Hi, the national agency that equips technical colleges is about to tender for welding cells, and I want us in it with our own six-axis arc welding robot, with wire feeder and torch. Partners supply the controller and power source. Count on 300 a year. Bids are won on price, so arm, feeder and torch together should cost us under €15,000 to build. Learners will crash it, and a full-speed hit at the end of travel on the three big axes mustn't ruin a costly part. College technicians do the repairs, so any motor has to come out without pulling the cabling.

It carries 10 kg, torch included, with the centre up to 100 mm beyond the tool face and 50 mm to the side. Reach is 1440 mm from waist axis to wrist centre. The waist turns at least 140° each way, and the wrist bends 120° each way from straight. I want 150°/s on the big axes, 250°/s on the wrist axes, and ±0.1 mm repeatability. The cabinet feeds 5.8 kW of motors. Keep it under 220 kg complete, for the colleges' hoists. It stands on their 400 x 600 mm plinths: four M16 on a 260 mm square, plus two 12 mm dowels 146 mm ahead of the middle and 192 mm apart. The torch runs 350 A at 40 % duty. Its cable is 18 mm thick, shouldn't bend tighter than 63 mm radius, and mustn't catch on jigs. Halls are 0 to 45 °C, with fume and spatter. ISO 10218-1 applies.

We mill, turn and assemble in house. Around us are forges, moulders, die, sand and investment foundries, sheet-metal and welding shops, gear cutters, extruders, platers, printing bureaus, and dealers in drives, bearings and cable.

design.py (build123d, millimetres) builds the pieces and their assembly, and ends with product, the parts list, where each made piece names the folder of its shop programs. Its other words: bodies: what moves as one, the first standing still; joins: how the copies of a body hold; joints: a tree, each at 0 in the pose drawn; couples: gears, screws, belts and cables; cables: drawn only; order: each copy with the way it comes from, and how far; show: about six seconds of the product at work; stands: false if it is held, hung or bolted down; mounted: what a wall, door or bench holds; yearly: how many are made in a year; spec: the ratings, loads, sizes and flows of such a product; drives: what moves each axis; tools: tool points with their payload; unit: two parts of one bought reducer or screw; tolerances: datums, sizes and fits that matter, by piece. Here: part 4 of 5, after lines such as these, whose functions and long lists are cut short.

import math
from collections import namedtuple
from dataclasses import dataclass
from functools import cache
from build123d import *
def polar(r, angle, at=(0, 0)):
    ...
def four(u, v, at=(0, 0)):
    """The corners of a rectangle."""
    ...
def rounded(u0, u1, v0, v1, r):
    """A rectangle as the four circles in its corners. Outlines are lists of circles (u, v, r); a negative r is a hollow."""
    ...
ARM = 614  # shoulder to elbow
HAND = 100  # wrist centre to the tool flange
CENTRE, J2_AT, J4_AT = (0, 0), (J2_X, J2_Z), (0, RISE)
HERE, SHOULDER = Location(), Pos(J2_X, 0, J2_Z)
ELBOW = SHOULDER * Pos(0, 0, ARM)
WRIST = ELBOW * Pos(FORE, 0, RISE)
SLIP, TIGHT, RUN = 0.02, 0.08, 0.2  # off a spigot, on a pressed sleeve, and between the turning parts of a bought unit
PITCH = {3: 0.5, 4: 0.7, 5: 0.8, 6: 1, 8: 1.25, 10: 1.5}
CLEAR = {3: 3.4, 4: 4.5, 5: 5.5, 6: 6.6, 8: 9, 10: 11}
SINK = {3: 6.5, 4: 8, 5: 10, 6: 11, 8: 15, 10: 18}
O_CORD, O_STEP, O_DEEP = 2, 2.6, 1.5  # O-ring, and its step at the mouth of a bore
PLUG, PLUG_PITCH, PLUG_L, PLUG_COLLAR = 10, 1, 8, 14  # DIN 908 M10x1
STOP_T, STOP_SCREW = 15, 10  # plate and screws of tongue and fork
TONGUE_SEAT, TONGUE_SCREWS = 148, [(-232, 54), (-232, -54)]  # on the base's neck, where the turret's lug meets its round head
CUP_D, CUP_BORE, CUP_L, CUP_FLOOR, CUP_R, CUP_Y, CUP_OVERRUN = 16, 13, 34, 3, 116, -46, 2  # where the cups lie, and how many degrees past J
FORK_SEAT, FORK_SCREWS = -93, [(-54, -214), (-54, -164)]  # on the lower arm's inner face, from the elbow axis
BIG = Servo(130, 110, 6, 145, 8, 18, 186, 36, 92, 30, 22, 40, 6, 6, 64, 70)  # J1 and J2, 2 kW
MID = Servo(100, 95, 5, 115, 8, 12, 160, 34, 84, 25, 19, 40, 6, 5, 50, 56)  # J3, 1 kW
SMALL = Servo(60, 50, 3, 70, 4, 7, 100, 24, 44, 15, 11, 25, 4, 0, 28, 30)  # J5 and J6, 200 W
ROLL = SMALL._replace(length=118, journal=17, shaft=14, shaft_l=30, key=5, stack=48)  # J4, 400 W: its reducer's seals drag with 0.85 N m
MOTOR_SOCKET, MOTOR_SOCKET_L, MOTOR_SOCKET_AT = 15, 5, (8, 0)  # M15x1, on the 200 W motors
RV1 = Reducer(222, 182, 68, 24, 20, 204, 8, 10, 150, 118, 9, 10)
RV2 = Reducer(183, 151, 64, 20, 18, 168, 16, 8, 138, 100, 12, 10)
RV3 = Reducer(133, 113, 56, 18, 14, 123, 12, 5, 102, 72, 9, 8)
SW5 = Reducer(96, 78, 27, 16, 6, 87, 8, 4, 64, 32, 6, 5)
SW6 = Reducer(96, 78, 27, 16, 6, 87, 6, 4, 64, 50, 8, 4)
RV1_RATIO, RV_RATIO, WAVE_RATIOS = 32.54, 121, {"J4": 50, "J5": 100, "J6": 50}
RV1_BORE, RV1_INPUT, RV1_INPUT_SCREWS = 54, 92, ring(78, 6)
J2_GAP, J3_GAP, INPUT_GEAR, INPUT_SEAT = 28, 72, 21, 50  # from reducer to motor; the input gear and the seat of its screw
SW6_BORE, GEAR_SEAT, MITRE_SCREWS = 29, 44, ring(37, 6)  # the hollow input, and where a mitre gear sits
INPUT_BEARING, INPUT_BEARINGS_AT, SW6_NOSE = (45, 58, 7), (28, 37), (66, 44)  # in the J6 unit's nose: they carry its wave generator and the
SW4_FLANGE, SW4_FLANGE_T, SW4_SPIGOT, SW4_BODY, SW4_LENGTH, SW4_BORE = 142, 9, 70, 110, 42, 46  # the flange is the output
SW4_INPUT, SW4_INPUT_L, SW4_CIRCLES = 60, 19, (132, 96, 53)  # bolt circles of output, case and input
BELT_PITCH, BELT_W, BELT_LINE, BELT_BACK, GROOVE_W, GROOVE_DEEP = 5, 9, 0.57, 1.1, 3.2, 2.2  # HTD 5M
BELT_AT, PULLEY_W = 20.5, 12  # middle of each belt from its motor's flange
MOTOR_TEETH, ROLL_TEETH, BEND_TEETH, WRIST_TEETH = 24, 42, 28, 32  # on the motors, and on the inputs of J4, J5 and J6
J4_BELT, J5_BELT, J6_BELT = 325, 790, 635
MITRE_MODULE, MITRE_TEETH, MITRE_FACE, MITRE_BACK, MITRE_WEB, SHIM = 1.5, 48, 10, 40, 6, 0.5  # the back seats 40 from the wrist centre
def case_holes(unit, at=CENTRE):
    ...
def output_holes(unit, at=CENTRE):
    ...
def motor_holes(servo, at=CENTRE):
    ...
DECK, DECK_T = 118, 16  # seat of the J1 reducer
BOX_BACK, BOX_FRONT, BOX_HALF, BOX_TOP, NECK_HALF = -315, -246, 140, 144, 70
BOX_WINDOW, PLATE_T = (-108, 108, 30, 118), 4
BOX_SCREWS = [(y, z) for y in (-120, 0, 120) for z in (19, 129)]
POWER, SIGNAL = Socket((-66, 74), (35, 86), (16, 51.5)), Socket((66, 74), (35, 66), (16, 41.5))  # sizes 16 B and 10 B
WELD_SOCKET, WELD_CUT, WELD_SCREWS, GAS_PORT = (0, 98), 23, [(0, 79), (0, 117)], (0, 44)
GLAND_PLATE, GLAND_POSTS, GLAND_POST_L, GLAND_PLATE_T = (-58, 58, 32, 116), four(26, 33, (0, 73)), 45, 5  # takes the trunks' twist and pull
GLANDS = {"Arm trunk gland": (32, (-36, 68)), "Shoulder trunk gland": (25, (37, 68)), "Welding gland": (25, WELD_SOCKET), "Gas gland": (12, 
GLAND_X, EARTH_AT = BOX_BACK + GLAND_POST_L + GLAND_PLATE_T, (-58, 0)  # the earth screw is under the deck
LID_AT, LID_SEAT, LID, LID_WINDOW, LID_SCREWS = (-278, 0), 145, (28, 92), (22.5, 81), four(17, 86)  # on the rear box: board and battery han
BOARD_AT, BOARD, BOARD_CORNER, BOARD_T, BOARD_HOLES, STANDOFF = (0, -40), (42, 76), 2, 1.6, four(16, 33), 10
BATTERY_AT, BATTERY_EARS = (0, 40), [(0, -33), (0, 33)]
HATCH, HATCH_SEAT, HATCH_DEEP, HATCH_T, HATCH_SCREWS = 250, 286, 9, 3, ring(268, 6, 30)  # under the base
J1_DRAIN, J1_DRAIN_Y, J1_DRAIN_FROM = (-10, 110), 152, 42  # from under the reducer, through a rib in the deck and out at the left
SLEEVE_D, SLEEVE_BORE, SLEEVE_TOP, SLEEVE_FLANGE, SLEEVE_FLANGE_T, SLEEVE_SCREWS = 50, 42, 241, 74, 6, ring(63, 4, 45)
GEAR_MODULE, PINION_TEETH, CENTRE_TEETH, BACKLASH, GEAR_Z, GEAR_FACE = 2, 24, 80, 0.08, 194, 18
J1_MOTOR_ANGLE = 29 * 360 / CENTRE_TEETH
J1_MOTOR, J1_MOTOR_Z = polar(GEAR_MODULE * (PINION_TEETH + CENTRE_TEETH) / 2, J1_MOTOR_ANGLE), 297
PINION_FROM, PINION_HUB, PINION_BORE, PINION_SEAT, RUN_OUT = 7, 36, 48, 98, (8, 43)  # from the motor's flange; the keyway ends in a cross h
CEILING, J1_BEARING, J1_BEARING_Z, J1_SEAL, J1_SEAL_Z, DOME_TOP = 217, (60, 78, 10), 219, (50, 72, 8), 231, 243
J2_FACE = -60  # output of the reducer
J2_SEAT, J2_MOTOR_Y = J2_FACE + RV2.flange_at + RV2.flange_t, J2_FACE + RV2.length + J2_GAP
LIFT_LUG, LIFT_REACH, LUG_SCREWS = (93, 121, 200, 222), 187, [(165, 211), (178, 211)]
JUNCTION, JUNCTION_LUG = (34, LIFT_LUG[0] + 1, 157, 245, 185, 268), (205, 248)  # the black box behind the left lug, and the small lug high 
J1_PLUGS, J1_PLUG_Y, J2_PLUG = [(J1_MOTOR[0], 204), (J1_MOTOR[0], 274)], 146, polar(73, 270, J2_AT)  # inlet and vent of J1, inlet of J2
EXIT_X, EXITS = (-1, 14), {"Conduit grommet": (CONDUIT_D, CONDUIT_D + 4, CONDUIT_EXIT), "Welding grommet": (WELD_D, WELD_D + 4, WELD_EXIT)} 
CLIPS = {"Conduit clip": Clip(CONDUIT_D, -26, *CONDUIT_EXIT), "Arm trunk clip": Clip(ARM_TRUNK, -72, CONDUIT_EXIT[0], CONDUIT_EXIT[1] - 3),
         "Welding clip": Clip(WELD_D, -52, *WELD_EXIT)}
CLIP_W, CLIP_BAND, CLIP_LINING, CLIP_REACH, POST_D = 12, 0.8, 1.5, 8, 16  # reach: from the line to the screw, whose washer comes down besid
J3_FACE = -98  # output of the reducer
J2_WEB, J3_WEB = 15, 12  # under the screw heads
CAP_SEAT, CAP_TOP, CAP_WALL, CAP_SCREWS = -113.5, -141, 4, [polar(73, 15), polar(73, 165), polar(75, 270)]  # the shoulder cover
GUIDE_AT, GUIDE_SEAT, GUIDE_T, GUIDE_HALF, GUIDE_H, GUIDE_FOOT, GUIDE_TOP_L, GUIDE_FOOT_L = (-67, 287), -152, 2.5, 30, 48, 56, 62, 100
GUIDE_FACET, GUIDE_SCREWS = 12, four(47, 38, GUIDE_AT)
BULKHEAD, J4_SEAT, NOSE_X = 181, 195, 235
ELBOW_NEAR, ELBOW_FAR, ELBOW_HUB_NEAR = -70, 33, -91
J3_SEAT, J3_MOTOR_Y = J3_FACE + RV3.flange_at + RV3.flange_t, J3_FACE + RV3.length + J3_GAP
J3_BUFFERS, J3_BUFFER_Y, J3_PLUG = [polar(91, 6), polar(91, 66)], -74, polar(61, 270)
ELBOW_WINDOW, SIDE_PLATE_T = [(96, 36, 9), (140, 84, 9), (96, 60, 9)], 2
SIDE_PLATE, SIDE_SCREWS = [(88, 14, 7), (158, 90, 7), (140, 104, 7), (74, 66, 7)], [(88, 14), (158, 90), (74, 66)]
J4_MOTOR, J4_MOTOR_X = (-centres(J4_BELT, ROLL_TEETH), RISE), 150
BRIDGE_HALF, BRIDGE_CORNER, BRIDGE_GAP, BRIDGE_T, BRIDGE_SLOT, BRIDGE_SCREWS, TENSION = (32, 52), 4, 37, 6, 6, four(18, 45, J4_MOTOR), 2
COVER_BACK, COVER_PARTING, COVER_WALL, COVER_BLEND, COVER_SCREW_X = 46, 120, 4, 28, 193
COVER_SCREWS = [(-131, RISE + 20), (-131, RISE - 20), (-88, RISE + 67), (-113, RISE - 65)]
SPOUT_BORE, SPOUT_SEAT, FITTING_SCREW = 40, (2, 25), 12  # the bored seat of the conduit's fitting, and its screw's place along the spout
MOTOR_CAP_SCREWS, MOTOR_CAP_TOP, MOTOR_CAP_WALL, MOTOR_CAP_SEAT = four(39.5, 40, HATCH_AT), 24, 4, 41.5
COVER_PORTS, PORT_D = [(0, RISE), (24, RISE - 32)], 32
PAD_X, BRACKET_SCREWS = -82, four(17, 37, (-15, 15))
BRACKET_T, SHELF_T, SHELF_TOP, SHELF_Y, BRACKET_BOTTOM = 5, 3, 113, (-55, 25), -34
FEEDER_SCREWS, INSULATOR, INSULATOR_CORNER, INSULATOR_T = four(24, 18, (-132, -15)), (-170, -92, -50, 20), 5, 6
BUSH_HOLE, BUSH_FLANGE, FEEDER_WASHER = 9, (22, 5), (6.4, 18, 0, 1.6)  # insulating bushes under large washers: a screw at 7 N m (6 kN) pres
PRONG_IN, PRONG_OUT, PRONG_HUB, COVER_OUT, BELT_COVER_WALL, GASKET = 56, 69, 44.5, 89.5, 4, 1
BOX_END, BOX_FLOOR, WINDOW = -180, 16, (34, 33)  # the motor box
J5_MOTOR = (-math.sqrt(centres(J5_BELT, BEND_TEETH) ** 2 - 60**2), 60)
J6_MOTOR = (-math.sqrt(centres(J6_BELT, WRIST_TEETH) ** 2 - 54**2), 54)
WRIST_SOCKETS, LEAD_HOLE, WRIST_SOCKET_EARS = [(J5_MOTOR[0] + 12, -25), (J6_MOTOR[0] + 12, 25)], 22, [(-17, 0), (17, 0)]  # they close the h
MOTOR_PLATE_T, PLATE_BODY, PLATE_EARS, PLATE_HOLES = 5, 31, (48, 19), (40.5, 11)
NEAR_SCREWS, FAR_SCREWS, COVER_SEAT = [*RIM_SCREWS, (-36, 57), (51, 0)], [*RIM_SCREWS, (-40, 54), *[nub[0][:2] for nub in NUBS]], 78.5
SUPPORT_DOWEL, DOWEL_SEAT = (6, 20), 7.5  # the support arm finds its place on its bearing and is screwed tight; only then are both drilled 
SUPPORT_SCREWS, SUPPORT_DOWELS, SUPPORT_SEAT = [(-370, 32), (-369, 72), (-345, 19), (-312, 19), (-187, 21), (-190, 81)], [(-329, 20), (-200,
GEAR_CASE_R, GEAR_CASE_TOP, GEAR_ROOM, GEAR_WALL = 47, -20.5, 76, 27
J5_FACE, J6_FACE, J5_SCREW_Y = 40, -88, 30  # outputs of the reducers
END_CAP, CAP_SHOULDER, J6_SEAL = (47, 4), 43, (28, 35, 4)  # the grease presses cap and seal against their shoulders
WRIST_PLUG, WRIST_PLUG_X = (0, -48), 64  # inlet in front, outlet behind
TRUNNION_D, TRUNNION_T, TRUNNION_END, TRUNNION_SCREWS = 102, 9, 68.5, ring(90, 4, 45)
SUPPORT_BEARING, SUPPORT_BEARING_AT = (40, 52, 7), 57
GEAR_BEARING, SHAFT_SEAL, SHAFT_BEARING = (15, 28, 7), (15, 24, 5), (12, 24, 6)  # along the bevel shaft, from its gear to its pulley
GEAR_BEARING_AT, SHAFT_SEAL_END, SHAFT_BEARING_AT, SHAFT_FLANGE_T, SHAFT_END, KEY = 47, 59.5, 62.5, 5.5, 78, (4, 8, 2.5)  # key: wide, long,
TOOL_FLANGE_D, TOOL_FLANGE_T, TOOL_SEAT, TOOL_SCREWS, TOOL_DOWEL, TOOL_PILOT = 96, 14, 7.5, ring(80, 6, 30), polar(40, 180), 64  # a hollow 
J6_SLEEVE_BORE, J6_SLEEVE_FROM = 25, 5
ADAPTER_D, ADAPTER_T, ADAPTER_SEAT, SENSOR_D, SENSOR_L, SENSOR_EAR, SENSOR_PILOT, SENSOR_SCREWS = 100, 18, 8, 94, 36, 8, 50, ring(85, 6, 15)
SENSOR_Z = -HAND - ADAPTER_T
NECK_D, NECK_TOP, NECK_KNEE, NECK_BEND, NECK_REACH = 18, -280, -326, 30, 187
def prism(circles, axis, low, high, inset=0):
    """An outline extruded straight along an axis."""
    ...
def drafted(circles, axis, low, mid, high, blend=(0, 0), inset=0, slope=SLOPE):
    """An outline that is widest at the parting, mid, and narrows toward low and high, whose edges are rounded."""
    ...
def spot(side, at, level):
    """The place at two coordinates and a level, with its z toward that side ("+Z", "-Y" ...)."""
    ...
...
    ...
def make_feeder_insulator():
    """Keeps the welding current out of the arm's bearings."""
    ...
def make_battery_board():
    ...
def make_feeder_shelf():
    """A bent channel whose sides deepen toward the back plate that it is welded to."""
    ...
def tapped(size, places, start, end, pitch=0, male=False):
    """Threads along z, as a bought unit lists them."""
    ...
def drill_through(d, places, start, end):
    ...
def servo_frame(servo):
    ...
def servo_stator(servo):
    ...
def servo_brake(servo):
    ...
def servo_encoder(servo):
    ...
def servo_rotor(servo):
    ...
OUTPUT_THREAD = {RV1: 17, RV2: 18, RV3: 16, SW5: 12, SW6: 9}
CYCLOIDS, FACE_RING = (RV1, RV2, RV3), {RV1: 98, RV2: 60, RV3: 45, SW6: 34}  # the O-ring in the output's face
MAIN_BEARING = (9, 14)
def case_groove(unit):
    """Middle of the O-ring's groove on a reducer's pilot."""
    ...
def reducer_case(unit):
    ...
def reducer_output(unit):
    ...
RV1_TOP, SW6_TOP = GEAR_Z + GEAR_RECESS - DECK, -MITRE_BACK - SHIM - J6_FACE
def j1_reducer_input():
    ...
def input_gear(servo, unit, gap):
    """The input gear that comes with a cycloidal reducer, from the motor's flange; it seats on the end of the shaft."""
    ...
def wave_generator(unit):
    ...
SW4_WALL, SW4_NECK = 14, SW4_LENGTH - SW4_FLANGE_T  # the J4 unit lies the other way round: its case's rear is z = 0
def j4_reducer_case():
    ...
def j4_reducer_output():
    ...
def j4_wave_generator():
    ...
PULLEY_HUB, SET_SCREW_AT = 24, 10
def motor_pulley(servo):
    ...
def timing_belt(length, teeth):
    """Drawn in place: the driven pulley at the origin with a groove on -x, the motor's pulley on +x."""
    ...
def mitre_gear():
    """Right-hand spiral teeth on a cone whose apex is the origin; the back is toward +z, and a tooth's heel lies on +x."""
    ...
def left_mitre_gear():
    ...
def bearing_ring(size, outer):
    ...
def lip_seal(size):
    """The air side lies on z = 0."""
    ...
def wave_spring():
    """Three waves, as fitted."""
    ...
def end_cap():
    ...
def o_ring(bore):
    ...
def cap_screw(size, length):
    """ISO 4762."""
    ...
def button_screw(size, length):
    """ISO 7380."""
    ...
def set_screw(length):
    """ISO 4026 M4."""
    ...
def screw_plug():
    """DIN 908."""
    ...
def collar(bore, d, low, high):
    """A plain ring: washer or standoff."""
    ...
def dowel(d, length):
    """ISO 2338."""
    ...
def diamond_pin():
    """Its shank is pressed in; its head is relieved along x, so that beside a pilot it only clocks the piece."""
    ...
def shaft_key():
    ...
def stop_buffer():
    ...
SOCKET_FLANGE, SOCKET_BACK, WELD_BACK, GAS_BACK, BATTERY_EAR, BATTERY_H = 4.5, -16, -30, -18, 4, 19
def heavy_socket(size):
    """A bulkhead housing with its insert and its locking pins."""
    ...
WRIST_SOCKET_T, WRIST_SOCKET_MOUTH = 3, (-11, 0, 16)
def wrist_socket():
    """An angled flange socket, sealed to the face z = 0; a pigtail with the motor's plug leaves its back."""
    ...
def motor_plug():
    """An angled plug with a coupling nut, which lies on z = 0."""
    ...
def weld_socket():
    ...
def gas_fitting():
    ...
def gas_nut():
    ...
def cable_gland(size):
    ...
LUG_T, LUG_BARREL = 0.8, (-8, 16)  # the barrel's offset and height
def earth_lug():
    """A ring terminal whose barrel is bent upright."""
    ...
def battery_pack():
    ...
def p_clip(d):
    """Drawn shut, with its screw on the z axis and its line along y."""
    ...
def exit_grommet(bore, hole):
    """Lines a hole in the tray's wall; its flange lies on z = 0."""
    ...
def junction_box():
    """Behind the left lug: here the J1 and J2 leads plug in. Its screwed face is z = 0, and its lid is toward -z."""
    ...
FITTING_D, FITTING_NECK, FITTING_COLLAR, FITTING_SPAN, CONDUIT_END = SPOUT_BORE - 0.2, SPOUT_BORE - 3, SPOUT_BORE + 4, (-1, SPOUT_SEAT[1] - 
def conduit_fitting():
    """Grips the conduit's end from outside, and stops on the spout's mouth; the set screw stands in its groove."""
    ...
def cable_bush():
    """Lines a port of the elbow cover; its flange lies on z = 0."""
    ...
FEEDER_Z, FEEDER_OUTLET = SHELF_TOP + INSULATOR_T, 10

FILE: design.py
def wire_feeder():
    """A four-roll feeder, from the elbow axis: its wire leaves on the roll axis."""
    with BuildPart() as feeder:
        add(prism(rounded(*INSULATOR, INSULATOR_CORNER), "Z", FEEDER_Z, FEEDER_Z + 10))  # foot
        add(prism(rounded(-168, -108, -36, 12, 6), "Z", FEEDER_Z, 150))
        add(drafted(rounded(-227, -113, 141, 237, 16), "Y", -45, 0, 45, blend=(6, 6), slope=0.04))  # the rolls' housing and its lid
        add(drafted(rounded(-120, -20, 150, 234, 10), "Y", -36, 0, 38, blend=(5, 5), slope=0.04))  # cable clamp and gas valve
        add([shaft([(14, -44), (14, -30)], "Y", at) for at in ((-96, 222), (-84, 182), (-50, 222))])
        add([shaft([(9, -48), (9, -40)], "Y", at) for at in four(42, 34, (-170, 189))])
        add(shaft([(44, -24), (44, 0), (32, 0), (32, FEEDER_OUTLET)], "X", J4_AT))  # socket of the torch cable
        add(shaft([(66, 40), (66, 112), (56, 120)], "Y", (-170, 186)))  # motor
        add(shaft([(22, 228), (22, 278), (18, 280)], "Z", (-210, -6)))  # pressure knob
        add(shaft([(14, 230), (14, 283)], "Z", (-105, 25)))
        add(drafted([(-40, 222, 49), (-4, 222, 36)], "X", -254, -240, -224, blend=(8, 3), slope=0.05))  # guard of the wire inlet
        drill_through(6, FEEDER_SCREWS, FEEDER_Z, FEEDER_Z + 11)
    return feeder.part


@cache
def insulating_bush():
    with BuildPart() as bush:
        add(turned([(6.3, -6), (BUSH_HOLE - 0.6, -6), (BUSH_HOLE - 0.6, 0), (BUSH_FLANGE[0], 0), BUSH_FLANGE, (6.3, BUSH_FLANGE[1])]))
    return bush.part


TORCH_THREAD, TORCH_NUT, SWIVEL = 60, 12, (36, 36)
BOOT_TOP = SENSOR_Z - SENSOR_L - TORCH_NUT
TORCH_SOCKET = BOOT_TOP - 14


def shock_sensor():
    with BuildPart() as sensor:
        add(Round([(TORCH_THREAD, -SENSOR_L - 10, -SENSOR_L), (SENSOR_D, -SENSOR_L, 0), (SENSOR_PILOT - SLIP, 0, PILOT_DEEP - 0.5)], [(J6_SLEEVE_BORE, -SENSOR_L - 10, PILOT_DEEP - 0.5)], 0.8).solid())
        drill_through(CLEAR[5], SENSOR_SCREWS, -SENSOR_EAR, 0)
        drill_through(DOWEL[0], [TOOL_DOWEL], -PIN_SEAT, 0)
        drill_through(SINK[5] + 2, SENSOR_SCREWS, -SENSOR_L, -SENSOR_EAR)
    return sensor.part


def torch_piece(*steps):
    with BuildPart() as piece:
        add(turned(steps))
    return piece.part


def torch_nut():
    top = SENSOR_Z - SENSOR_L
    with BuildPart() as nut:
        add(Round([(SENSOR_D, top - TORCH_NUT, top)], [(TORCH_THREAD, top - TORCH_NUT, top)], 1).solid())
        with PolarLocations(SENSOR_D / 2, 3, 15):  # for a pin spanner
            add(prism([(0, top - TORCH_NUT / 2, 3)], "X", -6, 1), mode=Mode.SUBTRACT)
    return nut.part


def torch_boot():
    top, (d, deep) = BOOT_TOP, SWIVEL
    low, high = top - MAIN_BEARING[1] - RUN, top - MAIN_BEARING[0] + RUN
    return torch_piece((6, top - deep - RUN), (d + RUN, top - deep - RUN), (d + RUN, low), (d + 6 + RUN, low), (d + 6 + RUN, high), (d + RUN, high), (d + RUN, top),
                       (90, top), (90, top - 14), (84, top - 22), (64, top - 34), (62, top - 46), (56, top - 50), (6, top - 50))


def torch_swivel():
    """The inner part of the torch's endless rotary joint: the torch cable ends in it, so that J6 does not twist it."""
    top, (d, deep) = BOOT_TOP, SWIVEL
    low, high = top - MAIN_BEARING[1], top - MAIN_BEARING[0]
    return turned_piece(Round([(d, top - deep, low), (d + 6, low, high), (d, high, top)], [(6, top - deep, TORCH_SOCKET), (20, TORCH_SOCKET, top)]))


def torch_holder():
    top = BOOT_TOP - 50
    with BuildPart() as holder:
        add(turned([(6, top), (43, top), (43, top - 10), (33, NECK_TOP + 2), (29, NECK_TOP), (6, NECK_TOP)]))
        with PolarLocations(21, 4):  # flutes for the hand
            add(prism([(0, top - 22, 4), (0, top - 48, 4)], "X", -4.5, 6), mode=Mode.SUBTRACT)
            add(prism([(0, top - 5, 2.5)], "X", -2, 6), mode=Mode.SUBTRACT)  # sunk heads of its clamp screws
    return holder.part


BEND_R, NECK_END, NOZZLE_AT = 60, 84, 110
NECK_AXIS = Pos(0, 0, NECK_KNEE) * Rot(0, 180 + NECK_BEND, 0)  # z runs from the knee to the tip


def torch_neck():
    with BuildPart() as neck:
        with BuildLine(Plane.XZ):
            FilletPolyline((0, NECK_TOP), (0, NECK_KNEE), polar(NECK_END, 270 - NECK_BEND, (0, NECK_KNEE)), radius=BEND_R)
        with BuildSketch(Plane.XY.offset(NECK_TOP)):
            Circle(NECK_D / 2)
            Circle(3, mode=Mode.SUBTRACT)
        sweep()
    return neck.part


def tip_holder():
    return torch_piece((6, NECK_END), (20, NECK_END), (22, NECK_END + 2), (22, NOZZLE_AT), (10, NOZZLE_AT), (10, NECK_REACH - 32), (7, NECK_REACH - 30), (7, NECK_REACH - 6),
                       (4, NECK_REACH - 2), (1.4, NECK_REACH - 2), (1.4, NECK_REACH - 32), (6, NECK_REACH - 36))


def gas_nozzle():
    rings = [(d, NOZZLE_AT + at + z) for at in (18, 30) for d, z in ((22, -1), (20.5, 0), (22, 1))]
    return torch_piece((10, NOZZLE_AT), (22, NOZZLE_AT), *rings, (22, NECK_REACH - 34), (20, NECK_REACH - 30), (18, NECK_REACH), (15, NECK_REACH), (17, NECK_REACH - 32), (17, NOZZLE_AT + 12), (10, NOZZLE_AT + 12))


# ================================================================ where everything sits
def turn(angle):
    return Rot(0, 0, angle)


def spots(frame, side, places, level):
    return [frame * spot(side, at, level) for at in places]


def on(frame, places, level, flipped=False):
    """Places on a piece's own x and y; flipped ones face -z."""
    return spots(frame, "-Z" if flipped else "+Z", places, level)


REAR = BOX_BACK - PLATE_T
RV1_AT, RV2_AT, RV3_AT = Pos(0, 0, DECK), spot("+Y", J2_AT, J2_FACE), ELBOW * spot("+Y", CENTRE, J3_FACE)
SW4_AT, SW5_AT, SW6_AT = ELBOW * spot("+X", J4_AT, J4_SEAT), WRIST * spot("+Y", CENTRE, J5_FACE), WRIST * Pos(0, 0, J6_FACE)
LARGE_MOTORS = [spot("-Z", J1_MOTOR, J1_MOTOR_Z) * turn(-90), spot("-Y", J2_AT, J2_MOTOR_Y) * turn(-90)]
MEDIUM_MOTOR = ELBOW * spot("-Y", CENTRE, J3_MOTOR_Y) * turn(180)
SMALL_SEATS = [ELBOW * spot("+X", J4_MOTOR, J4_MOTOR_X), WRIST * spot("+Y", J5_MOTOR, PRONG_IN), WRIST * spot("-Y", J6_MOTOR, -PRONG_IN)]
SMALL_MOTORS = [seat * turn(angle) for seat, angle in zip(SMALL_SEATS, (-90, 90, -90))]

# gears and pulleys are turned until their teeth mesh
BELT_ANGLES = [180, math.degrees(math.atan2(-J5_MOTOR[1], J5_MOTOR[0])), math.degrees(math.atan2(J6_MOTOR[1], J6_MOTOR[0]))]
LARGE_ROTORS = [spot("-Z", J1_MOTOR, J1_MOTOR_Z) * turn(180 / PINION_TEETH - J1_MOTOR_ANGLE), LARGE_MOTORS[1]]
SMALL_ROTORS = [seat * turn(angle + length // BELT_PITCH % 2 * 180 / MOTOR_TEETH) for seat, angle, length in zip(SMALL_SEATS, BELT_ANGLES, (J4_BELT, J5_BELT, J6_BELT))]
ROLL_PULLEY_AT = ELBOW * spot("+X", J4_AT, J4_MOTOR_X)
NEAR_SIDE = WRIST * spot("-Y", CENTRE, 0)
J5_INPUT, BEVEL = WRIST * spot("+Y", CENTRE, 0) * turn(BELT_ANGLES[1]), NEAR_SIDE * turn(BELT_ANGLES[2])
J6_PHASE = 180 / MITRE_TEETH - BELT_ANGLES[2]
MITRES = [BEVEL, WRIST * spot("-Z", CENTRE, 0) * turn(J6_PHASE)]
FLANGE_AT, ADAPTER_AT = WRIST * Pos(0, 0, -HAND), WRIST * Pos(0, 0, SENSOR_Z)
LID_FRAME = spot("-Z", LID_AT, LID_SEAT + PLATE_T)
CUPS, GUIDE = [SHOULDER * seat for seat in CUP_SEATS], SHOULDER * spot("-Y", GUIDE_AT, GUIDE_SEAT)
WRIST_SOCKET_SEATS = spots(WRIST, "-Z", WRIST_SOCKETS, BOX_FLOOR)
MOTOR_PLUGS = [place * Pos(*MOTOR_SOCKET_AT, -SMALL.length) * Rot(180, 0, 90 * way) for place, way in zip(SMALL_MOTORS[1:], (1, -1))]
INPUT_BEARING_SEATS = [SW6_AT * Pos(0, 0, at) for at in INPUT_BEARINGS_AT]

# inlet and outlet of each greased room lie on opposite sides of its gearing
PLUGS = [*spots(HERE, "+Y", J1_PLUGS, J1_PLUG_Y), spot("+Y", J1_DRAIN, J1_DRAIN_Y), spot("+Y", J2_PLUG, J2_MOTOR_Y), SHOULDER * spot("-Y", CENTRE, J2_FACE - J2_WEB),
         SHOULDER * spot("-Y", (0, ARM), J3_FACE - J3_WEB), ELBOW * spot("+Y", J3_PLUG, J3_MOTOR_Y), WRIST * spot("+X", WRIST_PLUG, WRIST_PLUG_X), WRIST * spot("-X", WRIST_PLUG, -WRIST_PLUG_X)]
BUFFERS = spots(ELBOW, "-Y", J3_BUFFERS, J3_BUFFER_Y)
PLATE_SLOTS = [place for seat in SMALL_SEATS[1:] for place in on(seat, four(*PLATE_HOLES), MOTOR_PLATE_T)]
BRIDGE_SLOTS = spots(ELBOW, "-X", BRIDGE_SCREWS, J4_MOTOR_X)
SHOULDER_SEATS, ELBOW_SEATS = on(RV2_AT, output_holes(RV2), -J2_WEB, True), on(RV3_AT, output_holes(RV3), -J3_WEB, True)
GLAND_POST_SEATS, FEEDER_SEATS = spots(HERE, "+X", GLAND_POSTS, GLAND_X), spots(ELBOW, "-Z", FEEDER_SCREWS, SHELF_TOP - SHELF_T)
CLIP_SEATS = {name: spot("+Z", *post) * turn(90) for name, post in zip(CLIPS, POSTS)}
CLIP_TOPS = [seat * Pos(0, 0, 2 * CLIP_BAND) for seat in CLIP_SEATS.values()]
EARTH_SEAT = spot("-Z", EARTH_AT, DECK_UNDER)
WASHER = {4: (4.3, 9, 0.8), 5: (5.3, 10, 1), 8: (8.4, 16, 1.6), 10: (10.5, 20, 2)}  # ISO 7089


def washers(size, seats):
    return [seat * collar(*WASHER[size][:2], 0, WASHER[size][2]) for seat in seats]


def over(seats, thickness):
    return [seat * Pos(0, 0, thickness) for seat in seats]


Screws = namedtuple("Screws", "size length body places standard", defaults=["ISO4762"])
SCREWS = {
    "Bottom cover screw": Screws(5, 10, "base", spots(HERE, "-Z", HATCH_SCREWS, HATCH_DEEP - HATCH_T)),
    "Connector plate screw": Screws(5, 10, "base", spots(HERE, "-X", BOX_SCREWS, REAR)),
    "Socket screw": Screws(4, 8, "base", spots(HERE, "-X", SOCKET_SCREWS + WELD_SCREWS, REAR - SOCKET_FLANGE)),
    "Battery cover screw": Screws(4, 12, "base", on(LID_FRAME, LID_SCREWS, 0, True)),
    "Battery screw": Screws(4, 8, "base", on(LID_FRAME, BATTERY_SCREWS, PLATE_T + BATTERY_EAR)),
    "Board screw": Screws(3, 6, "base", on(LID_FRAME, BOARD_POSTS, STANDOFF + BOARD_T)),
    "Tongue screw, thread lock": Screws(STOP_SCREW, 30, "base", spots(HERE, "+Z", TONGUE_SCREWS, TONGUE_SEAT + STOP_T), "ISO7380"),  # low heads, under the turret's tray
    "Cup screw, thread lock": Screws(5, 10, "lower arm", over(CUPS, CUP_FLOOR), "ISO7380"),
    "Fork screw, thread lock": Screws(STOP_SCREW, 30, "lower arm", spots(ELBOW, "+Y", FORK_SCREWS, FORK_SEAT + STOP_T), "ISO7380"),
    "Gland plate screw": Screws(4, 55, "base", over(GLAND_POST_SEATS, WASHER[4][2])),
    "Earth screw": Screws(5, 8, "base", over([EARTH_SEAT], LUG_T)),
    "J1 sleeve screw": Screws(5, 12, "base", spots(HERE, "-Z", SLEEVE_SCREWS, DECK_UNDER - SLEEVE_FLANGE_T)),
    "J1 output screw": Screws(RV1.out_screw, 30, "base", on(RV1_AT, output_holes(RV1), -DECK_T, True)),
    "J1 case screw": Screws(RV1.screw, 35, "turret", on(RV1_AT, case_holes(RV1), RV1.flange_at, True)),
    "Centre gear screw, thread lock": Screws(5, 20, "J1 input", on(Pos(0, 0, GEAR_Z), RV1_INPUT_SCREWS, GEAR_SCREW_SEAT)),
    "J1 pinion screw, thread lock": Screws(BIG.end_screw, 70, "J1 rotor", on(LARGE_ROTORS[0], [CENTRE], PINION_SEAT)),
    "J1 motor screw": Screws(BIG.screw, 30, "turret", on(LARGE_MOTORS[0], motor_holes(BIG), -BIG.ear, True)),
    "Clip screw, thread lock": Screws(5, 10, "turret", over(CLIP_TOPS, WASHER[5][2])),
    "Junction box screw": Screws(5, 35, "turret", spots(HERE, "+X", LUG_SCREWS, LIFT_LUG[1] - 2)),
    "J2 case screw": Screws(RV2.screw, 30, "turret", on(RV2_AT, case_holes(RV2), RV2.flange_at, True)),
    "J2 motor screw": Screws(BIG.screw, 30, "turret", on(LARGE_MOTORS[1], motor_holes(BIG), -BIG.ear, True)),
    "J2 input screw, thread lock": Screws(BIG.end_screw, 20, "J2 rotor", on(LARGE_ROTORS[1], [CENTRE], INPUT_SEAT)),
    "J2 output screw": Screws(RV2.out_screw, 30, "lower arm", over(SHOULDER_SEATS, WASHER[RV2.out_screw][2])),
    "Shoulder cover screw": Screws(4, 10, "lower arm", spots(SHOULDER, "-Y", CAP_SCREWS, CAP_SEAT - 4)),
    "Guide screw, thread lock": Screws(6, 12, "lower arm", spots(SHOULDER, "-Y", GUIDE_SCREWS, GUIDE_SEAT - GUIDE_T)),
    "J3 output screw": Screws(RV3.out_screw, 25, "lower arm", over(ELBOW_SEATS, WASHER[RV3.out_screw][2])),
    "J3 case screw": Screws(RV3.screw, 25, "elbow", on(RV3_AT, case_holes(RV3), RV3.flange_at, True)),
    "J3 motor screw": Screws(MID.screw, 25, "elbow", on(MEDIUM_MOTOR, motor_holes(MID), -MID.ear, True)),
    "J3 input screw, thread lock": Screws(MID.end_screw, 20, "J3 rotor", on(MEDIUM_MOTOR, [CENTRE], INPUT_SEAT)),
    "Side plate screw, thread lock": Screws(4, 8, "elbow", spots(ELBOW, "+Y", SIDE_SCREWS, ELBOW_FAR + SIDE_PLATE_T)),
    "J4 case screw": Screws(5, 25, "elbow", spots(ELBOW, "-X", J4_CASE_SCREWS, BULKHEAD)),

    "J4 output screw": Screws(5, 20, "forearm", on(SW4_AT, SW4_OUTPUT_HOLES, SW4_NECK, True)),
    "J4 pulley screw, thread lock": Screws(3, 16, "J4 input", on(ROLL_PULLEY_AT, SW4_INPUT_HOLES, ROLL_TEETH_AT[0], True)),
    "J4 motor screw": Screws(ROLL.screw, 12, "elbow", on(SMALL_MOTORS[0], motor_holes(ROLL), -ROLL.ear, True)),
    "Bridge screw": Screws(5, 40, "elbow", over(BRIDGE_SLOTS, WASHER[5][2])),
    "Elbow cover screw": Screws(4, 20, "elbow", spots(ELBOW, "+X", COVER_SCREWS, COVER_SCREW_X)),
    "Motor cap screw": Screws(4, 10, "elbow", spots(ELBOW, "-X", MOTOR_CAP_SCREWS, MOTOR_CAP_SEAT)),
    "Bracket screw, thread lock": Screws(6, 14, "elbow", spots(ELBOW, "-X", BRACKET_SCREWS, PAD_X - BRACKET_T)),
    "Feeder screw, thread lock": Screws(6, 25, "elbow", over(FEEDER_SEATS, BUSH_FLANGE[1] + FEEDER_WASHER[3])),
    "J5 case screw": Screws(SW5.screw, 16, "forearm", on(SW5_AT, case_holes(SW5), SW5.flange_at + SW5.flange_t)),
    "J5 output screw": Screws(SW5.out_screw, 20, "wrist", spots(WRIST, "-Y", output_holes(SW5), J5_SCREW_Y)),
    "J5 motor screw": Screws(SMALL.screw, 12, "forearm", on(SMALL_MOTORS[1], motor_holes(SMALL), -SMALL.ear, True)),
    "J6 motor screw": Screws(SMALL.screw, 12, "forearm", on(SMALL_MOTORS[2], motor_holes(SMALL), -SMALL.ear, True)),
    "J5 plate screw": Screws(4, 12, "forearm", over(PLATE_SLOTS[:4], WASHER[4][2])),
    "J6 plate screw": Screws(4, 12, "forearm", over(PLATE_SLOTS[4:], WASHER[4][2])),
    "Wrist socket screw, thread lock": Screws(4, 8, "forearm", [place for seat in WRIST_SOCKET_SEATS for place in on(seat, WRIST_SOCKET_EARS, WRIST_SOCKET_T)]),
    "J5 pulley screw, thread lock": Screws(4, 10, "J5 input", on(J5_INPUT, [CENTRE], WASHER_AT + WASHER_T), "ISO7380"),  # low heads, to clear the cast covers
    "J6 pulley screw, thread lock": Screws(4, 10, "bevel shaft", on(BEVEL, [CENTRE], WASHER_AT + WASHER_T), "ISO7380"),
    "Support arm screw": Screws(5, 16, "forearm", spots(WRIST, "-Y", SUPPORT_SCREWS, SUPPORT_SEAT)),
    "Left cover screw": Screws(4, 16, "forearm", spots(WRIST, "+Y", FAR_SCREWS, COVER_SEAT)),
    "Right cover screw": Screws(4, 16, "forearm", spots(WRIST, "-Y", NEAR_SCREWS, -COVER_SEAT)),
    "Trunnion screw": Screws(4, 12, "wrist", on(NEAR_SIDE, TRUNNION_SCREWS, TRUNNION_SEAT)),
    "Driving mitre screw, thread lock": Screws(3, 12, "bevel shaft", on(MITRES[0], MITRE_SCREWS, MITRE_BACK - MITRE_WEB, True)),
    "Driven mitre screw, thread lock": Screws(3, 12, "J6 input", on(MITRES[1], MITRE_SCREWS, MITRE_BACK - MITRE_WEB, True)),
    "J6 case screw": Screws(SW6.screw, 12, "wrist", on(SW6_AT, case_holes(SW6), SW6.flange_at, True)),
    "J6 output screw": Screws(SW6.out_screw, 12, "flange", on(FLANGE_AT, output_holes(SW6), TOOL_SEAT, True)),
    "Adapter screw": Screws(5, 20, "flange", on(ADAPTER_AT, TOOL_SCREWS, ADAPTER_SEAT, True)),
    "Sensor screw": Screws(5, 16, "flange", on(ADAPTER_AT, SENSOR_SCREWS, -SENSOR_EAR, True)),
}

# name: bore, body, place
O_RINGS = {
    "J1 sleeve O-ring": (SLEEVE_GROOVE[0], "base", Pos(0, 0, DECK_UNDER + SLEEVE_GROOVE[1] + O_STEP / 2)),
    "J1 face O-ring": (FACE_RING[RV1], "base", RV1_AT * Pos(0, 0, O_DEEP / 2)),
    "J1 case O-ring": (RV1.body - 2 * O_DEEP, "turret", RV1_AT * Pos(0, 0, case_groove(RV1))),
    "J1 motor O-ring": (BIG.pilot, "turret", LARGE_MOTORS[0] * Pos(0, 0, O_DEEP / 2)),
    "J2 face O-ring": (FACE_RING[RV2], "lower arm", RV2_AT * Pos(0, 0, O_DEEP / 2)),
    "J2 case O-ring": (RV2.body - 2 * O_DEEP, "turret", RV2_AT * Pos(0, 0, case_groove(RV2))),
    "J2 motor O-ring": (BIG.pilot, "turret", LARGE_MOTORS[1] * Pos(0, 0, O_DEEP / 2)),
    "J3 face O-ring": (FACE_RING[RV3], "lower arm", RV3_AT * Pos(0, 0, O_DEEP / 2)),
    "J3 case O-ring": (RV3.body - 2 * O_DEEP, "elbow", RV3_AT * Pos(0, 0, case_groove(RV3))),
    "J3 motor O-ring": (MID.pilot, "elbow", MEDIUM_MOTOR * Pos(0, 0, O_DEEP / 2)),
    "J6 face O-ring": (FACE_RING[SW6], "flange", SW6_AT * Pos(0, 0, O_DEEP / 2)),
    "J6 case O-ring": (SW6.body - 2 * O_DEEP, "wrist", SW6_AT * Pos(0, 0, case_groove(SW6))),
    "Trunnion O-ring": (GEAR_ROOM, "wrist", NEAR_SIDE * Pos(0, 0, TRUNNION_AT - O_DEEP / 2)),
}


def screws(name):
    size, length, _, places, standard = SCREWS[name]
    return [place * {"ISO4762": cap_screw, "ISO7380": button_screw}[standard](size, length) for place in places]


def gland(name):
    size, at = GLANDS[name]
    return spot("+X", at, GLAND_X) * cable_gland(size)


def clip(name):
    return CLIP_SEATS[name] * p_clip(CLIPS[name].d)


def grommet(name):
    bore, hole, at = EXITS[name]
    return spot("-X", at, EXIT_X[0]) * exit_grommet(bore, hole)


def seal(name):
    bore, _, place = O_RINGS[name]
    return place * o_ring(bore)


if __name__ == "__main__":
    motor_plate, liner, end_washer, bevel_shim, stop_cup = make_motor_plate(), make_j1_liner(), make_end_washer(), make_bevel_shim(), make_j2_stop_cup()
    assembly = Compound(children=[
        HERE * make_base(),  # Base-1
        Pos(0, 0, HATCH_DEEP - HATCH_T) * make_bottom_cover(),  # Bottom cover-1
        spot("+X", CENTRE, REAR) * make_connector_plate(),  # Connector plate-1
        spot("-X", POWER.at, REAR) * heavy_socket(POWER),  # Power socket-1
        spot("-X", SIGNAL.at, REAR) * heavy_socket(SIGNAL),  # Signal socket-1
        spot("-X", WELD_SOCKET, REAR) * weld_socket(),  # Welding socket-1
        spot("-X", GAS_PORT, REAR) * gas_fitting(),  # Gas fitting-1
        spot("+X", GAS_PORT, BOX_BACK) * gas_nut(),  # Gas fitting nut-1
        *[spot("+X", at, BOX_BACK) * collar(4.3, 8, 0, GLAND_POST_L) for at in GLAND_POSTS],  # Gland plate spacer
        spot("+X", CENTRE, GLAND_X - GLAND_PLATE_T) * make_gland_plate(),  # Gland plate-1
        *washers(4, GLAND_POST_SEATS),  # Gland plate washer
        gland("Arm trunk gland"),  # Arm trunk gland-1
        gland("Shoulder trunk gland"),  # Shoulder trunk gland-1
        gland("Welding gland"),  # Welding gland-1
        gland("Gas gland"),  # Gas gland-1
        EARTH_SEAT * earth_lug(),  # Earth terminal-1
        LID_FRAME * make_battery_cover(),  # Battery cover-1
        LID_FRAME * Pos(*BATTERY_AT, PLATE_T) * battery_pack(),  # Battery pack-1
        *[place * collar(3, STANDOFF_D, 0, STANDOFF) for place in on(LID_FRAME, BOARD_POSTS, 0)],  # Standoff
        LID_FRAME * Pos(*BOARD_AT, STANDOFF) * make_battery_board(),  # Battery board-1
        Pos(0, 0, DECK_UNDER) * make_j1_sleeve(),  # J1 sleeve-1
        *[place * liner for place in (spot("+Z", CENTRE, SLEEVE_TOP), spot("-Z", CENTRE, DECK_UNDER - SLEEVE_FLANGE_T))],  # J1 liner
        Pos(0, 0, TONGUE_SEAT) * make_j1_stop_tongue(),  # J1 stop tongue-1
        RV1_AT * reducer_output(RV1),  # J1 reducer carrier-1
        RV1_AT * reducer_case(RV1),  # J1 reducer case-1
        RV1_AT * j1_reducer_input(),  # J1 reducer input-1
        Pos(0, 0, GEAR_Z) * make_j1_centre_gear(),  # J1 centre gear-1
        Pos(0, 0, J1_BEARING_Z) * bearing_ring(J1_BEARING, False),  # Centre gear bearing inner ring-1
        Pos(0, 0, J1_BEARING_Z) * bearing_ring(J1_BEARING, True),  # Centre gear bearing outer ring-1
        spot("-Z", CENTRE, J1_SEAL_Z + J1_SEAL[2]) * lip_seal(J1_SEAL),  # J1 lip seal-1
        HERE * make_turret(),  # Turret-1
        LARGE_ROTORS[0] * make_j1_pinion(),  # J1 pinion-1
        *[place * servo_frame(BIG) for place in LARGE_MOTORS],  # Large motor frame
        *[place * servo_stator(BIG) for place in LARGE_MOTORS],  # Large motor stator
        *[place * servo_brake(BIG) for place in LARGE_MOTORS],  # Large motor brake
        *[place * servo_encoder(BIG) for place in LARGE_MOTORS],  # Large motor encoder
        *[place * servo_rotor(BIG) for place in LARGE_ROTORS],  # Large motor rotor
        clip("Conduit clip"),  # Conduit clip-1
        clip("Arm trunk clip"),  # Arm trunk clip-1
        clip("Welding clip"),  # Welding clip-1
        *washers(5, CLIP_TOPS),  # Clip washer
        grommet("Conduit grommet"),  # Conduit grommet-1
        grommet("Welding grommet"),  # Welding grommet-1
        spot("+X", CENTRE, JUNCTION[1]) * junction_box(),  # Junction box-1
        RV2_AT * reducer_case(RV2),  # J2 reducer case-1
        RV2_AT * reducer_output(RV2),  # J2 reducer carrier-1
        LARGE_ROTORS[1] * input_gear(BIG, RV2, J2_GAP),  # J2 reducer input gear-1
        SHOULDER * make_lower_arm(),  # Lower arm-1
        *[place * stop_cup for place in CUPS],  # J2 stop cup
        ELBOW * spot("-Y", CENTRE, FORK_SEAT + STOP_T) * make_j3_stop_fork(),  # J3 stop fork-1
        *washers(RV2.out_screw, SHOULDER_SEATS),  # J2 output washer
        *washers(RV3.out_screw, ELBOW_SEATS),  # J3 output washer
        SHOULDER * make_shoulder_cover(),  # Shoulder cover-1
        GUIDE * make_conduit_guide(),  # Conduit guide-1
        GUIDE * make_guide_liner(),  # Guide liner-1
        RV3_AT * reducer_case(RV3),  # J3 reducer case-1
        RV3_AT * reducer_output(RV3),  # J3 reducer carrier-1
        MEDIUM_MOTOR * input_gear(MID, RV3, J3_GAP),  # J3 reducer input gear-1
        MEDIUM_MOTOR * servo_frame(MID),  # Medium motor frame-1
        MEDIUM_MOTOR * servo_stator(MID),  # Medium motor stator-1
        MEDIUM_MOTOR * servo_brake(MID),  # Medium motor brake-1
        MEDIUM_MOTOR * servo_encoder(MID),  # Medium motor encoder-1
        MEDIUM_MOTOR * servo_rotor(MID),  # Medium motor rotor-1
        ELBOW * make_elbow(),  # Elbow housing-1
        ELBOW * spot("-Y", CENTRE, ELBOW_FAR + SIDE_PLATE_T) * make_elbow_side_plate(),  # Elbow side plate-1
        ELBOW * make_elbow_cover(),  # Elbow cover-1
        ELBOW * make_j4_motor_cap(),  # J4 motor cap-1
        ELBOW * SPOUT * conduit_fitting(),  # Conduit fitting-1
        ELBOW * SPOUT * spot("-X", (0, FITTING_SCREW), -FITTING_NECK / 2 - 8) * set_screw(8),  # Fitting set screw-1
        *[place * cable_bush() for place in spots(ELBOW, "-X", COVER_PORTS, COVER_BACK)],  # Cable bush
        SW4_AT * j4_reducer_case(),  # J4 reducer circular spline-1
        SW4_AT * j4_reducer_output(),  # J4 reducer flexspline-1
        SW4_AT * j4_wave_generator(),  # J4 reducer wave generator-1
        ROLL_PULLEY_AT * make_j4_pulley(),  # J4 pulley-1
        ROLL_PULLEY_AT * turn(BELT_ANGLES[0]) * Pos(0, 0, BELT_AT) * timing_belt(J4_BELT, ROLL_TEETH),  # J4 belt-1
        SMALL_SEATS[0] * make_j4_motor_bridge(),  # J4 motor bridge-1
        *washers(5, BRIDGE_SLOTS),  # Bridge washer
        SMALL_MOTORS[0] * servo_frame(ROLL),  # Roll motor frame-1
        SMALL_MOTORS[0] * servo_stator(ROLL),  # Roll motor stator-1
        SMALL_MOTORS[0] * servo_brake(ROLL),  # Roll motor brake-1
        SMALL_MOTORS[0] * servo_encoder(ROLL),  # Roll motor encoder-1
        SMALL_ROTORS[0] * servo_rotor(ROLL),  # Roll motor rotor-1
        SMALL_ROTORS[0] * motor_pulley(ROLL),  # Roll motor pulley-1
        *[place * servo_frame(SMALL) for place in SMALL_MOTORS[1:]],  # Small motor frame
        *[place * servo_stator(SMALL) for place in SMALL_MOTORS[1:]],  # Small motor stator
        *[place * servo_brake(SMALL) for place in SMALL_MOTORS[1:]],  # Small motor brake
        *[place * servo_encoder(SMALL) for place in SMALL_MOTORS[1:]],  # Small motor encoder
        *[place * servo_rotor(SMALL) for place in SMALL_ROTORS[1:]],  # Small motor rotor
        *[place * motor_pulley(SMALL) for place in SMALL_ROTORS[1:]],  # Motor pulley
        *[place * spot("+Y", (0, SET_SCREW_AT), servo.shaft / 2 + 6) * set_screw(6) for place, servo in zip(SMALL_ROTORS, (ROLL, SMALL, SMALL))],  # Pulley set screw, thread lock
        ELBOW * spot("+X", J4_AT, 0) * make_j4_sleeve(),  # J4 sleeve-1
        WRIST * make_forearm(),  # Forearm-1
        WRIST * make_support_arm(),  # Support arm-1
        *[place * dowel(*SUPPORT_DOWEL) for place in spots(WRIST, "-Y", SUPPORT_DOWELS, DOWEL_SEAT - PRONG_IN)],  # Support dowel
        WRIST * make_left_belt_cover(),  # Left belt cover-1
        WRIST * make_right_belt_cover(),  # Right belt cover-1
        WRIST * spot("-Y", CENTRE, PRONG_OUT + GASKET) * make_left_cover_gasket(),  # Left cover gasket-1
        WRIST * spot("-Y", CENTRE, -PRONG_OUT) * make_right_cover_gasket(),  # Right cover gasket-1
        *[place * wrist_socket() for place in WRIST_SOCKET_SEATS],  # Wrist socket
        *[place * motor_plug() for place in MOTOR_PLUGS],  # Motor plug
        *[place * motor_plate for place in SMALL_SEATS[1:]],  # Motor plate
        *washers(4, PLATE_SLOTS),  # Plate washer
        J5_INPUT * Pos(0, 0, PRONG_IN + BELT_AT) * timing_belt(J5_BELT, BEND_TEETH),  # J5 belt-1
        BEVEL * Pos(0, 0, PRONG_IN + BELT_AT) * timing_belt(J6_BELT, WRIST_TEETH),  # J6 belt-1
        J5_INPUT * make_j5_pulley(),  # J5 pulley-1
        BEVEL * make_wrist_pulley(),  # Wrist pulley-1
        *[place * Pos(0, 0, WASHER_AT) * end_washer for place in (J5_INPUT, BEVEL)],  # End washer
        SW5_AT * reducer_case(SW5),  # J5 reducer circular spline-1
        SW5_AT * reducer_output(SW5),  # J5 reducer flexspline-1
        SW5_AT * turn(BELT_ANGLES[1]) * wave_generator(SW5),  # J5 reducer wave generator-1
        WRIST * make_wrist(),  # Wrist housing-1
        NEAR_SIDE * Pos(0, 0, GEAR_WALL - END_CAP[1]) * end_cap(),  # End cap-1
        NEAR_SIDE * make_trunnion(),  # Trunnion-1
        NEAR_SIDE * Pos(0, 0, SUPPORT_BEARING_AT) * bearing_ring(SUPPORT_BEARING, False),  # Support bearing inner ring-1
        NEAR_SIDE * Pos(0, 0, SUPPORT_BEARING_AT) * bearing_ring(SUPPORT_BEARING, True),  # Support bearing outer ring-1
        NEAR_SIDE * Pos(0, 0, GEAR_BEARING_AT) * bearing_ring(GEAR_BEARING, False),  # Gear bearing inner ring-1
        NEAR_SIDE * Pos(0, 0, GEAR_BEARING_AT) * bearing_ring(GEAR_BEARING, True),  # Gear bearing outer ring-1
        NEAR_SIDE * spot("-Z", CENTRE, SHAFT_SEAL_END) * lip_seal(SHAFT_SEAL),  # Shaft lip seal-1
        NEAR_SIDE * Pos(0, 0, SPRING_AT) * wave_spring(),  # Wave spring-1
        NEAR_SIDE * Pos(0, 0, SHAFT_BEARING_AT) * bearing_ring(SHAFT_BEARING, False),  # Shaft bearing inner ring-1
        NEAR_SIDE * Pos(0, 0, SHAFT_BEARING_AT) * bearing_ring(SHAFT_BEARING, True),  # Shaft bearing outer ring-1
        BEVEL * make_bevel_shaft(),  # Bevel shaft-1
        BEVEL * shaft_key(),  # Shaft key-1
        MITRES[0] * left_mitre_gear(),  # Left-hand mitre gear-1
        MITRES[1] * mitre_gear(),  # Right-hand mitre gear-1
        *[place * Pos(0, 0, MITRE_BACK) * bevel_shim for place in MITRES],  # Bevel shim
        WRIST * make_cable_rim(),  # Cable rim-1
        WRIST * spot("-Z", CENTRE, RIM_AT) * lip_seal(J6_SEAL),  # J6 lip seal-1
        SW6_AT * reducer_case(SW6),  # J6 reducer circular spline-1
        SW6_AT * reducer_output(SW6),  # J6 reducer flexspline-1
        SW6_AT * turn(-J6_PHASE) * wave_generator(SW6),  # J6 reducer wave generator-1
        *[place * bearing_ring(INPUT_BEARING, False) for place in INPUT_BEARING_SEATS],  # J6 input bearing inner ring
        *[place * bearing_ring(INPUT_BEARING, True) for place in INPUT_BEARING_SEATS],  # J6 input bearing outer ring
        FLANGE_AT * make_tool_flange(),  # Tool flange-1
        FLANGE_AT * make_j6_sleeve(),  # J6 sleeve-1
        FLANGE_AT * Pos(*TOOL_DOWEL, PIN_SEAT) * Rot(180, 0, 0) * diamond_pin(),  # Tool dowel-1
        ADAPTER_AT * make_torch_adapter(),  # Torch adapter-1
        ADAPTER_AT * shock_sensor(),  # Shock sensor-1
        ADAPTER_AT * Pos(*TOOL_DOWEL, -PIN_SEAT) * diamond_pin(),  # Sensor dowel-1
        WRIST * torch_swivel(),  # Torch swivel-1
        WRIST * torch_nut(),  # Torch nut-1
        WRIST * torch_boot(),  # Torch body-1
        WRIST * torch_holder(),  # Torch neck holder-1
        WRIST * torch_neck(),  # Torch neck-1
        WRIST * NECK_AXIS * tip_holder(),  # Torch tip holder-1
        WRIST * NECK_AXIS * gas_nozzle(),  # Torch nozzle-1
        ELBOW * spot("+X", CENTRE, PAD_X - BRACKET_T) * make_feeder_back_plate(),  # Feeder back plate-1
        ELBOW * make_feeder_shelf(),  # Feeder shelf-1
        ELBOW * Pos(0, 0, SHELF_TOP) * make_feeder_insulator(),  # Feeder insulator-1
        *[seat * insulating_bush() for seat in FEEDER_SEATS],  # Insulating bush
        *[seat * collar(*FEEDER_WASHER) for seat in over(FEEDER_SEATS, BUSH_FLANGE[1])],  # Feeder washer
        ELBOW * wire_feeder(),  # Wire feeder-1
        *[place * stop_buffer() for place in BUFFERS],  # Stop buffer
        *[place * collar(PLUG, PLUG_COLLAR, 0, 1) for place in PLUGS],  # Sealing ring
        *[place * Pos(0, 0, 1) * screw_plug() for place in PLUGS],  # Grease plug
        seal("J1 sleeve O-ring"),  # J1 sleeve O-ring-1
        seal("J1 face O-ring"),  # J1 face O-ring-1
        seal("J1 case O-ring"),  # J1 case O-ring-1
        seal("J1 motor O-ring"),  # J1 motor O-ring-1
        seal("J2 face O-ring"),  # J2 face O-ring-1
        seal("J2 case O-ring"),  # J2 case O-ring-1
        seal("J2 motor O-ring"),  # J2 motor O-ring-1
        seal("J3 face O-ring"),  # J3 face O-ring-1
        seal("J3 case O-ring"),  # J3 case O-ring-1
        seal("J3 motor O-ring"),  # J3 motor O-ring-1
        seal("J6 face O-ring"),  # J6 face O-ring-1
        seal("J6 case O-ring"),  # J6 case O-ring-1
        seal("Trunnion O-ring"),  # Trunnion O-ring-1
        *screws("Bottom cover screw"),  # Bottom cover screw
        *screws("Connector plate screw"),  # Connector plate screw
        *screws("Socket screw"),  # Socket screw
        *screws("Battery cover screw"),  # Battery cover screw
        *screws("Battery screw"),  # Battery screw
        *screws("Board screw"),  # Board screw
        *screws("Tongue screw, thread lock"),  # Tongue screw, thread lock
        *screws("Cup screw, thread lock"),  # Cup screw, thread lock
        *screws("Fork screw, thread lock"),  # Fork screw, thread lock
        *screws("Gland plate screw"),  # Gland plate screw
        *screws("Earth screw"),  # Earth screw
        *screws("J1 sleeve screw"),  # J1 sleeve screw
        *screws("J1 output screw"),  # J1 output screw
        *screws("J1 case screw"),  # J1 case screw
        *screws("Centre gear screw, thread lock"),  # Centre gear screw, thread lock
        *screws("J1 pinion screw, thread lock"),  # J1 pinion screw, thread lock
        *screws("J1 motor screw"),  # J1 motor screw
        *screws("Clip screw, thread lock"),  # Clip screw, thread lock
        *screws("Junction box screw"),  # Junction box screw
        *screws("J2 case screw"),  # J2 case screw
        *screws("J2 motor screw"),  # J2 motor screw
        *screws("J2 input screw, thread lock"),  # J2 input screw, thread lock
        *screws("J2 output screw"),  # J2 output screw
        *screws("Shoulder cover screw"),  # Shoulder cover screw
        *screws("Guide screw, thread lock"),  # Guide screw, thread lock
        *screws("J3 output screw"),  # J3 output screw
        *screws("J3 case screw"),  # J3 case screw
        *screws("J3 motor screw"),  # J3 motor screw
        *screws("J3 input screw, thread lock"),  # J3 input screw, thread lock
        *screws("Side plate screw, thread lock"),  # Side plate screw, thread lock
        *screws("J4 case screw"),  # J4 case screw
        *screws("J4 output screw"),  # J4 output screw
        *screws("J4 pulley screw, thread lock"),  # J4 pulley screw, thread lock
        *screws("J4 motor screw"),  # J4 motor screw
        *screws("Bridge screw"),  # Bridge screw
        *screws("Elbow cover screw"),  # Elbow cover screw
        *screws("Motor cap screw"),  # Motor cap screw
        *screws("Bracket screw, thread lock"),  # Bracket screw, thread lock
        *screws("Feeder screw, thread lock"),  # Feeder screw, thread lock
        *screws("J5 case screw"),  # J5 case screw
        *screws("J5 output screw"),  # J5 output screw
        *screws("J5 motor screw"),  # J5 motor screw
        *screws("J6 motor screw"),  # J6 motor screw
        *screws("J5 plate screw"),  # J5 plate screw
        *screws("J6 plate screw"),  # J6 plate screw
        *screws("Wrist socket screw, thread lock"),  # Wrist socket screw, thread lock
        *screws("J5 pulley screw, thread lock"),  # J5 pulley screw, thread lock

        *screws("J6 pulley screw, thread lock"),  # J6 pulley screw, thread lock
        *screws("Support arm screw"),  # Support arm screw
        *screws("Left cover screw"),  # Left cover screw
        *screws("Right cover screw"),  # Right cover screw
        *screws("Trunnion screw"),  # Trunnion screw
        *screws("Driving mitre screw, thread lock"),  # Driving mitre screw, thread lock
        *screws("Driven mitre screw, thread lock"),  # Driven mitre screw, thread lock
        *screws("J6 case screw"),  # J6 case screw
        *screws("J6 output screw"),  # J6 output screw
        *screws("Adapter screw"),  # Adapter screw
        *screws("Sensor screw"),  # Sensor screw
    ])


# ================================================================ the product
BLUE, BLACK = "#3368c4 paint", "#2e2e2c paint"
IRON, CAST_ALU, ALU, SHEET, GEAR_STEEL, ACETAL = "ductile iron", "aluminium A356", "aluminium 6061-T6", "steel DC01", "case-hardening steel 16MnCr5", "acetal (POM)"
MADE = {
    "Base": (IRON, BLUE), "Turret": (IRON, BLUE), "Lower arm": (IRON, BLUE),
    "Elbow housing": (CAST_ALU, BLUE), "Forearm": (CAST_ALU, BLUE), "Support arm": (CAST_ALU, BLUE), "Wrist housing": (CAST_ALU, BLUE),
    "Left belt cover": (CAST_ALU, BLUE), "Right belt cover": (CAST_ALU, BLUE), "Shoulder cover": (CAST_ALU, BLUE), "Elbow cover": (CAST_ALU, BLUE),
    "Bottom cover": (SHEET, "zinc steel"), "Connector plate": (SHEET, BLUE), "Elbow side plate": (SHEET, BLUE), "Conduit guide": (SHEET, BLUE),
    "Feeder shelf": (SHEET, BLACK), "Feeder back plate": ("mild steel S235", BLACK), "Feeder insulator": ("phenolic laminate", "black plastic"),
    "Gland plate": ("mild steel S235", "zinc steel"), "Motor plate": ("mild steel S235", "zinc steel"), "End washer": (SHEET, "zinc steel"), "Bevel shim": ("stainless steel 304", "stainless steel"),
    "J1 pinion": (GEAR_STEEL, "steel"), "J1 centre gear": (GEAR_STEEL, "steel"), "Bevel shaft": ("steel C45", "steel"),
    "Tool flange": ("steel C45", "blackened steel"), "J6 sleeve": ("steel C45", "steel"), "J1 sleeve": ("steel C45", "steel"),
    "J4 sleeve": (ACETAL, "black plastic"), "J4 pulley": (ALU, "aluminium"), "Wrist pulley": (ALU, "aluminium"), "J4 motor bridge": (ALU, "aluminium"),
    "Trunnion": (ALU, BLUE), "Torch adapter": (ALU, "aluminium"), "Battery board": ("FR4", "green"),
    "Battery cover": (SHEET, BLUE), "J4 motor cap": (CAST_ALU, BLUE), "J5 pulley": (ALU, "aluminium"), "J1 liner": (ACETAL, "black plastic"), "Cable rim": (ACETAL, "black plastic"),
    "Left cover gasket": ("rubber NBR", "black rubber"), "Right cover gasket": ("rubber NBR", "black rubber"),
    "J1 stop tongue": ("mild steel S235", BLUE), "J2 stop cup": ("mild steel S235", "zinc steel"), "J3 stop fork": ("mild steel S235", BLUE), "Guide liner": ("PA12", "black plastic"),
}
MOTOR_PARTS = ["frame", "stator", "brake", "encoder", "rotor"]
CYCLOID_PARTS, WAVE_PARTS = ["case", "carrier", "input gear"], ["circular spline", "flexspline", "wave generator"]
TORCH_PARTS = ["Torch nut", "Torch body", "Torch neck holder", "Torch neck", "Torch tip holder", "Torch nozzle"]


def bought(name, material, finish, grams, threads=None):
    return {"bought": name, "material": material, "finish": finish, "grams": grams, **({"threads": threads} if threads else {})}


def servo_pieces(label, servo, name, grams):
    end = tapped(servo.end_screw, [CENTRE], servo.shaft_l, servo.shaft_l - 16) if servo.end_screw else None
    socket = tapped(MOTOR_SOCKET, [MOTOR_SOCKET_AT], -servo.length, -servo.length - MOTOR_SOCKET_L, 1, True) if servo is SMALL else None
    kinds = [("aluminium", BLACK, None), ("steel", "copper", None), ("steel", "blackened steel", None), ("aluminium", BLACK, socket), ("steel", "ground steel", end)]
    return {f"{label} motor {part}": bought(name, material, finish, g, threads) for part, (material, finish, threads), g in zip(MOTOR_PARTS, kinds, grams)}


def reducer_pieces(axis, parts, name, grams, threads):
    return {f"{axis} reducer {part}": bought(name, "alloy steel", "blackened steel" if k == 0 else "ground steel", g, t) for k, (part, g, t) in enumerate(zip(parts, grams, threads))}


def output_threads(unit):
    return tapped(unit.out_screw, output_holes(unit), 0, OUTPUT_THREAD[unit])


def bearing_pieces(label, name, grams):
    return {f"{label} {side} ring": bought(name, "bearing steel", "ground steel", g) for side, g in zip(("inner", "outer"), grams)}


def belt_piece(length):
    name = f"timing belt round-tooth {BELT_PITCH} mm, {BELT_W} wide, endless, {length} long, {length // BELT_PITCH} teeth"
    return {**bought(name, "rubber", "black rubber", round(length * 0.031)), "flexible": True}


def radial_thread(size, angle, start, end, z):
    return [{"male": False, "d": size, "pitch": PITCH[size], "from": [*polar(start, angle), z], "to": [*polar(end, angle), z]}]


def pulley_piece(servo):
    return bought(f"timing pulley round-tooth 5 mm, {MOTOR_TEETH} teeth, flanged, bore {servo.shaft} with keyway", "aluminium", "aluminium", 40, radial_thread(4, 90, PULLEY_HUB / 2, servo.shaft / 2, SET_SCREW_AT))


TORCH = "robot MIG torch 350 A, air-cooled, for hollow wrists, with endless rotary joint for current, gas and sensor lines, 30 degree neck"
J6_UNIT = f"flat large-bore hollow strain wave reducer, 17 N m, bore {SW6_BORE}, {WAVE_RATIOS['J6']}:1, with crossed roller bearing, lip seal on its output, and its input in two ball bearings"
PIECES = {
    **{name: {"folder": name.lower().replace(" ", "_"), "material": material, "finish": finish} for name, (material, finish) in MADE.items()},
    **servo_pieces("Large", BIG, "AC servo motor 200 V 2 kW, 6.4 N m, 3000 rpm (5000 at most), 130 flange, with shaft seal, 24 V brake 12 N m and 23-bit absolute encoder", (1600, 2900, 1300, 300, 1750)),
    **servo_pieces("Medium", MID, "AC servo motor 200 V 1 kW, 3.2 N m, 3000 rpm (5000 at most), 100 flange, with shaft seal, 24 V brake 4 N m and 23-bit absolute encoder", (900, 1400, 700, 250, 950)),
    **servo_pieces("Roll", ROLL, "AC servo motor 200 V 400 W, 1.27 N m, 3000 rpm (6000 at most), 60 flange, with 24 V brake 1.3 N m and 23-bit absolute encoder", (370, 600, 300, 80, 350)),
    **servo_pieces("Small", SMALL, "AC servo motor 200 V 200 W, 0.64 N m, 3000 rpm (6000 at most), 60 flange, IP65, with 24 V brake 1.3 N m, 23-bit absolute encoder and one keyed socket", (300, 380, 300, 80, 240)),
    **reducer_pieces("J1", ["case", "carrier", "input"], f"hollow cycloidal reducer size 50C, {RV1_RATIO}:1, 490 N m, with main bearings and seal", (6000, 7600, 1000),
                     (None, output_threads(RV1), tapped(5, RV1_INPUT_SCREWS, RV1_TOP, RV1_TOP - 12))),
    **reducer_pieces("J2", CYCLOID_PARTS, f"cycloidal reducer size 60N, {RV_RATIO}:1, 600 N m, with main bearings and seal", (2300, 6300, 300), (None, output_threads(RV2), None)),
    **reducer_pieces("J3", CYCLOID_PARTS, f"cycloidal reducer size 25N, {RV_RATIO}:1, 245 N m, with main bearings and seal", (1000, 2600, 250), (None, output_threads(RV3), None)),
    **reducer_pieces("J4", WAVE_PARTS, f"large-bore hollow strain wave reducer, 53 N m, bore {SW4_BORE}, {WAVE_RATIOS['J4']}:1, sealed, with crossed roller bearing", (950, 1250, 600),
                     (tapped(5, SW4_CASE_HOLES, 0, SW4_WALL - 1), None, tapped(3, SW4_INPUT_HOLES, -SW4_INPUT_L, 7 - SW4_INPUT_L))),
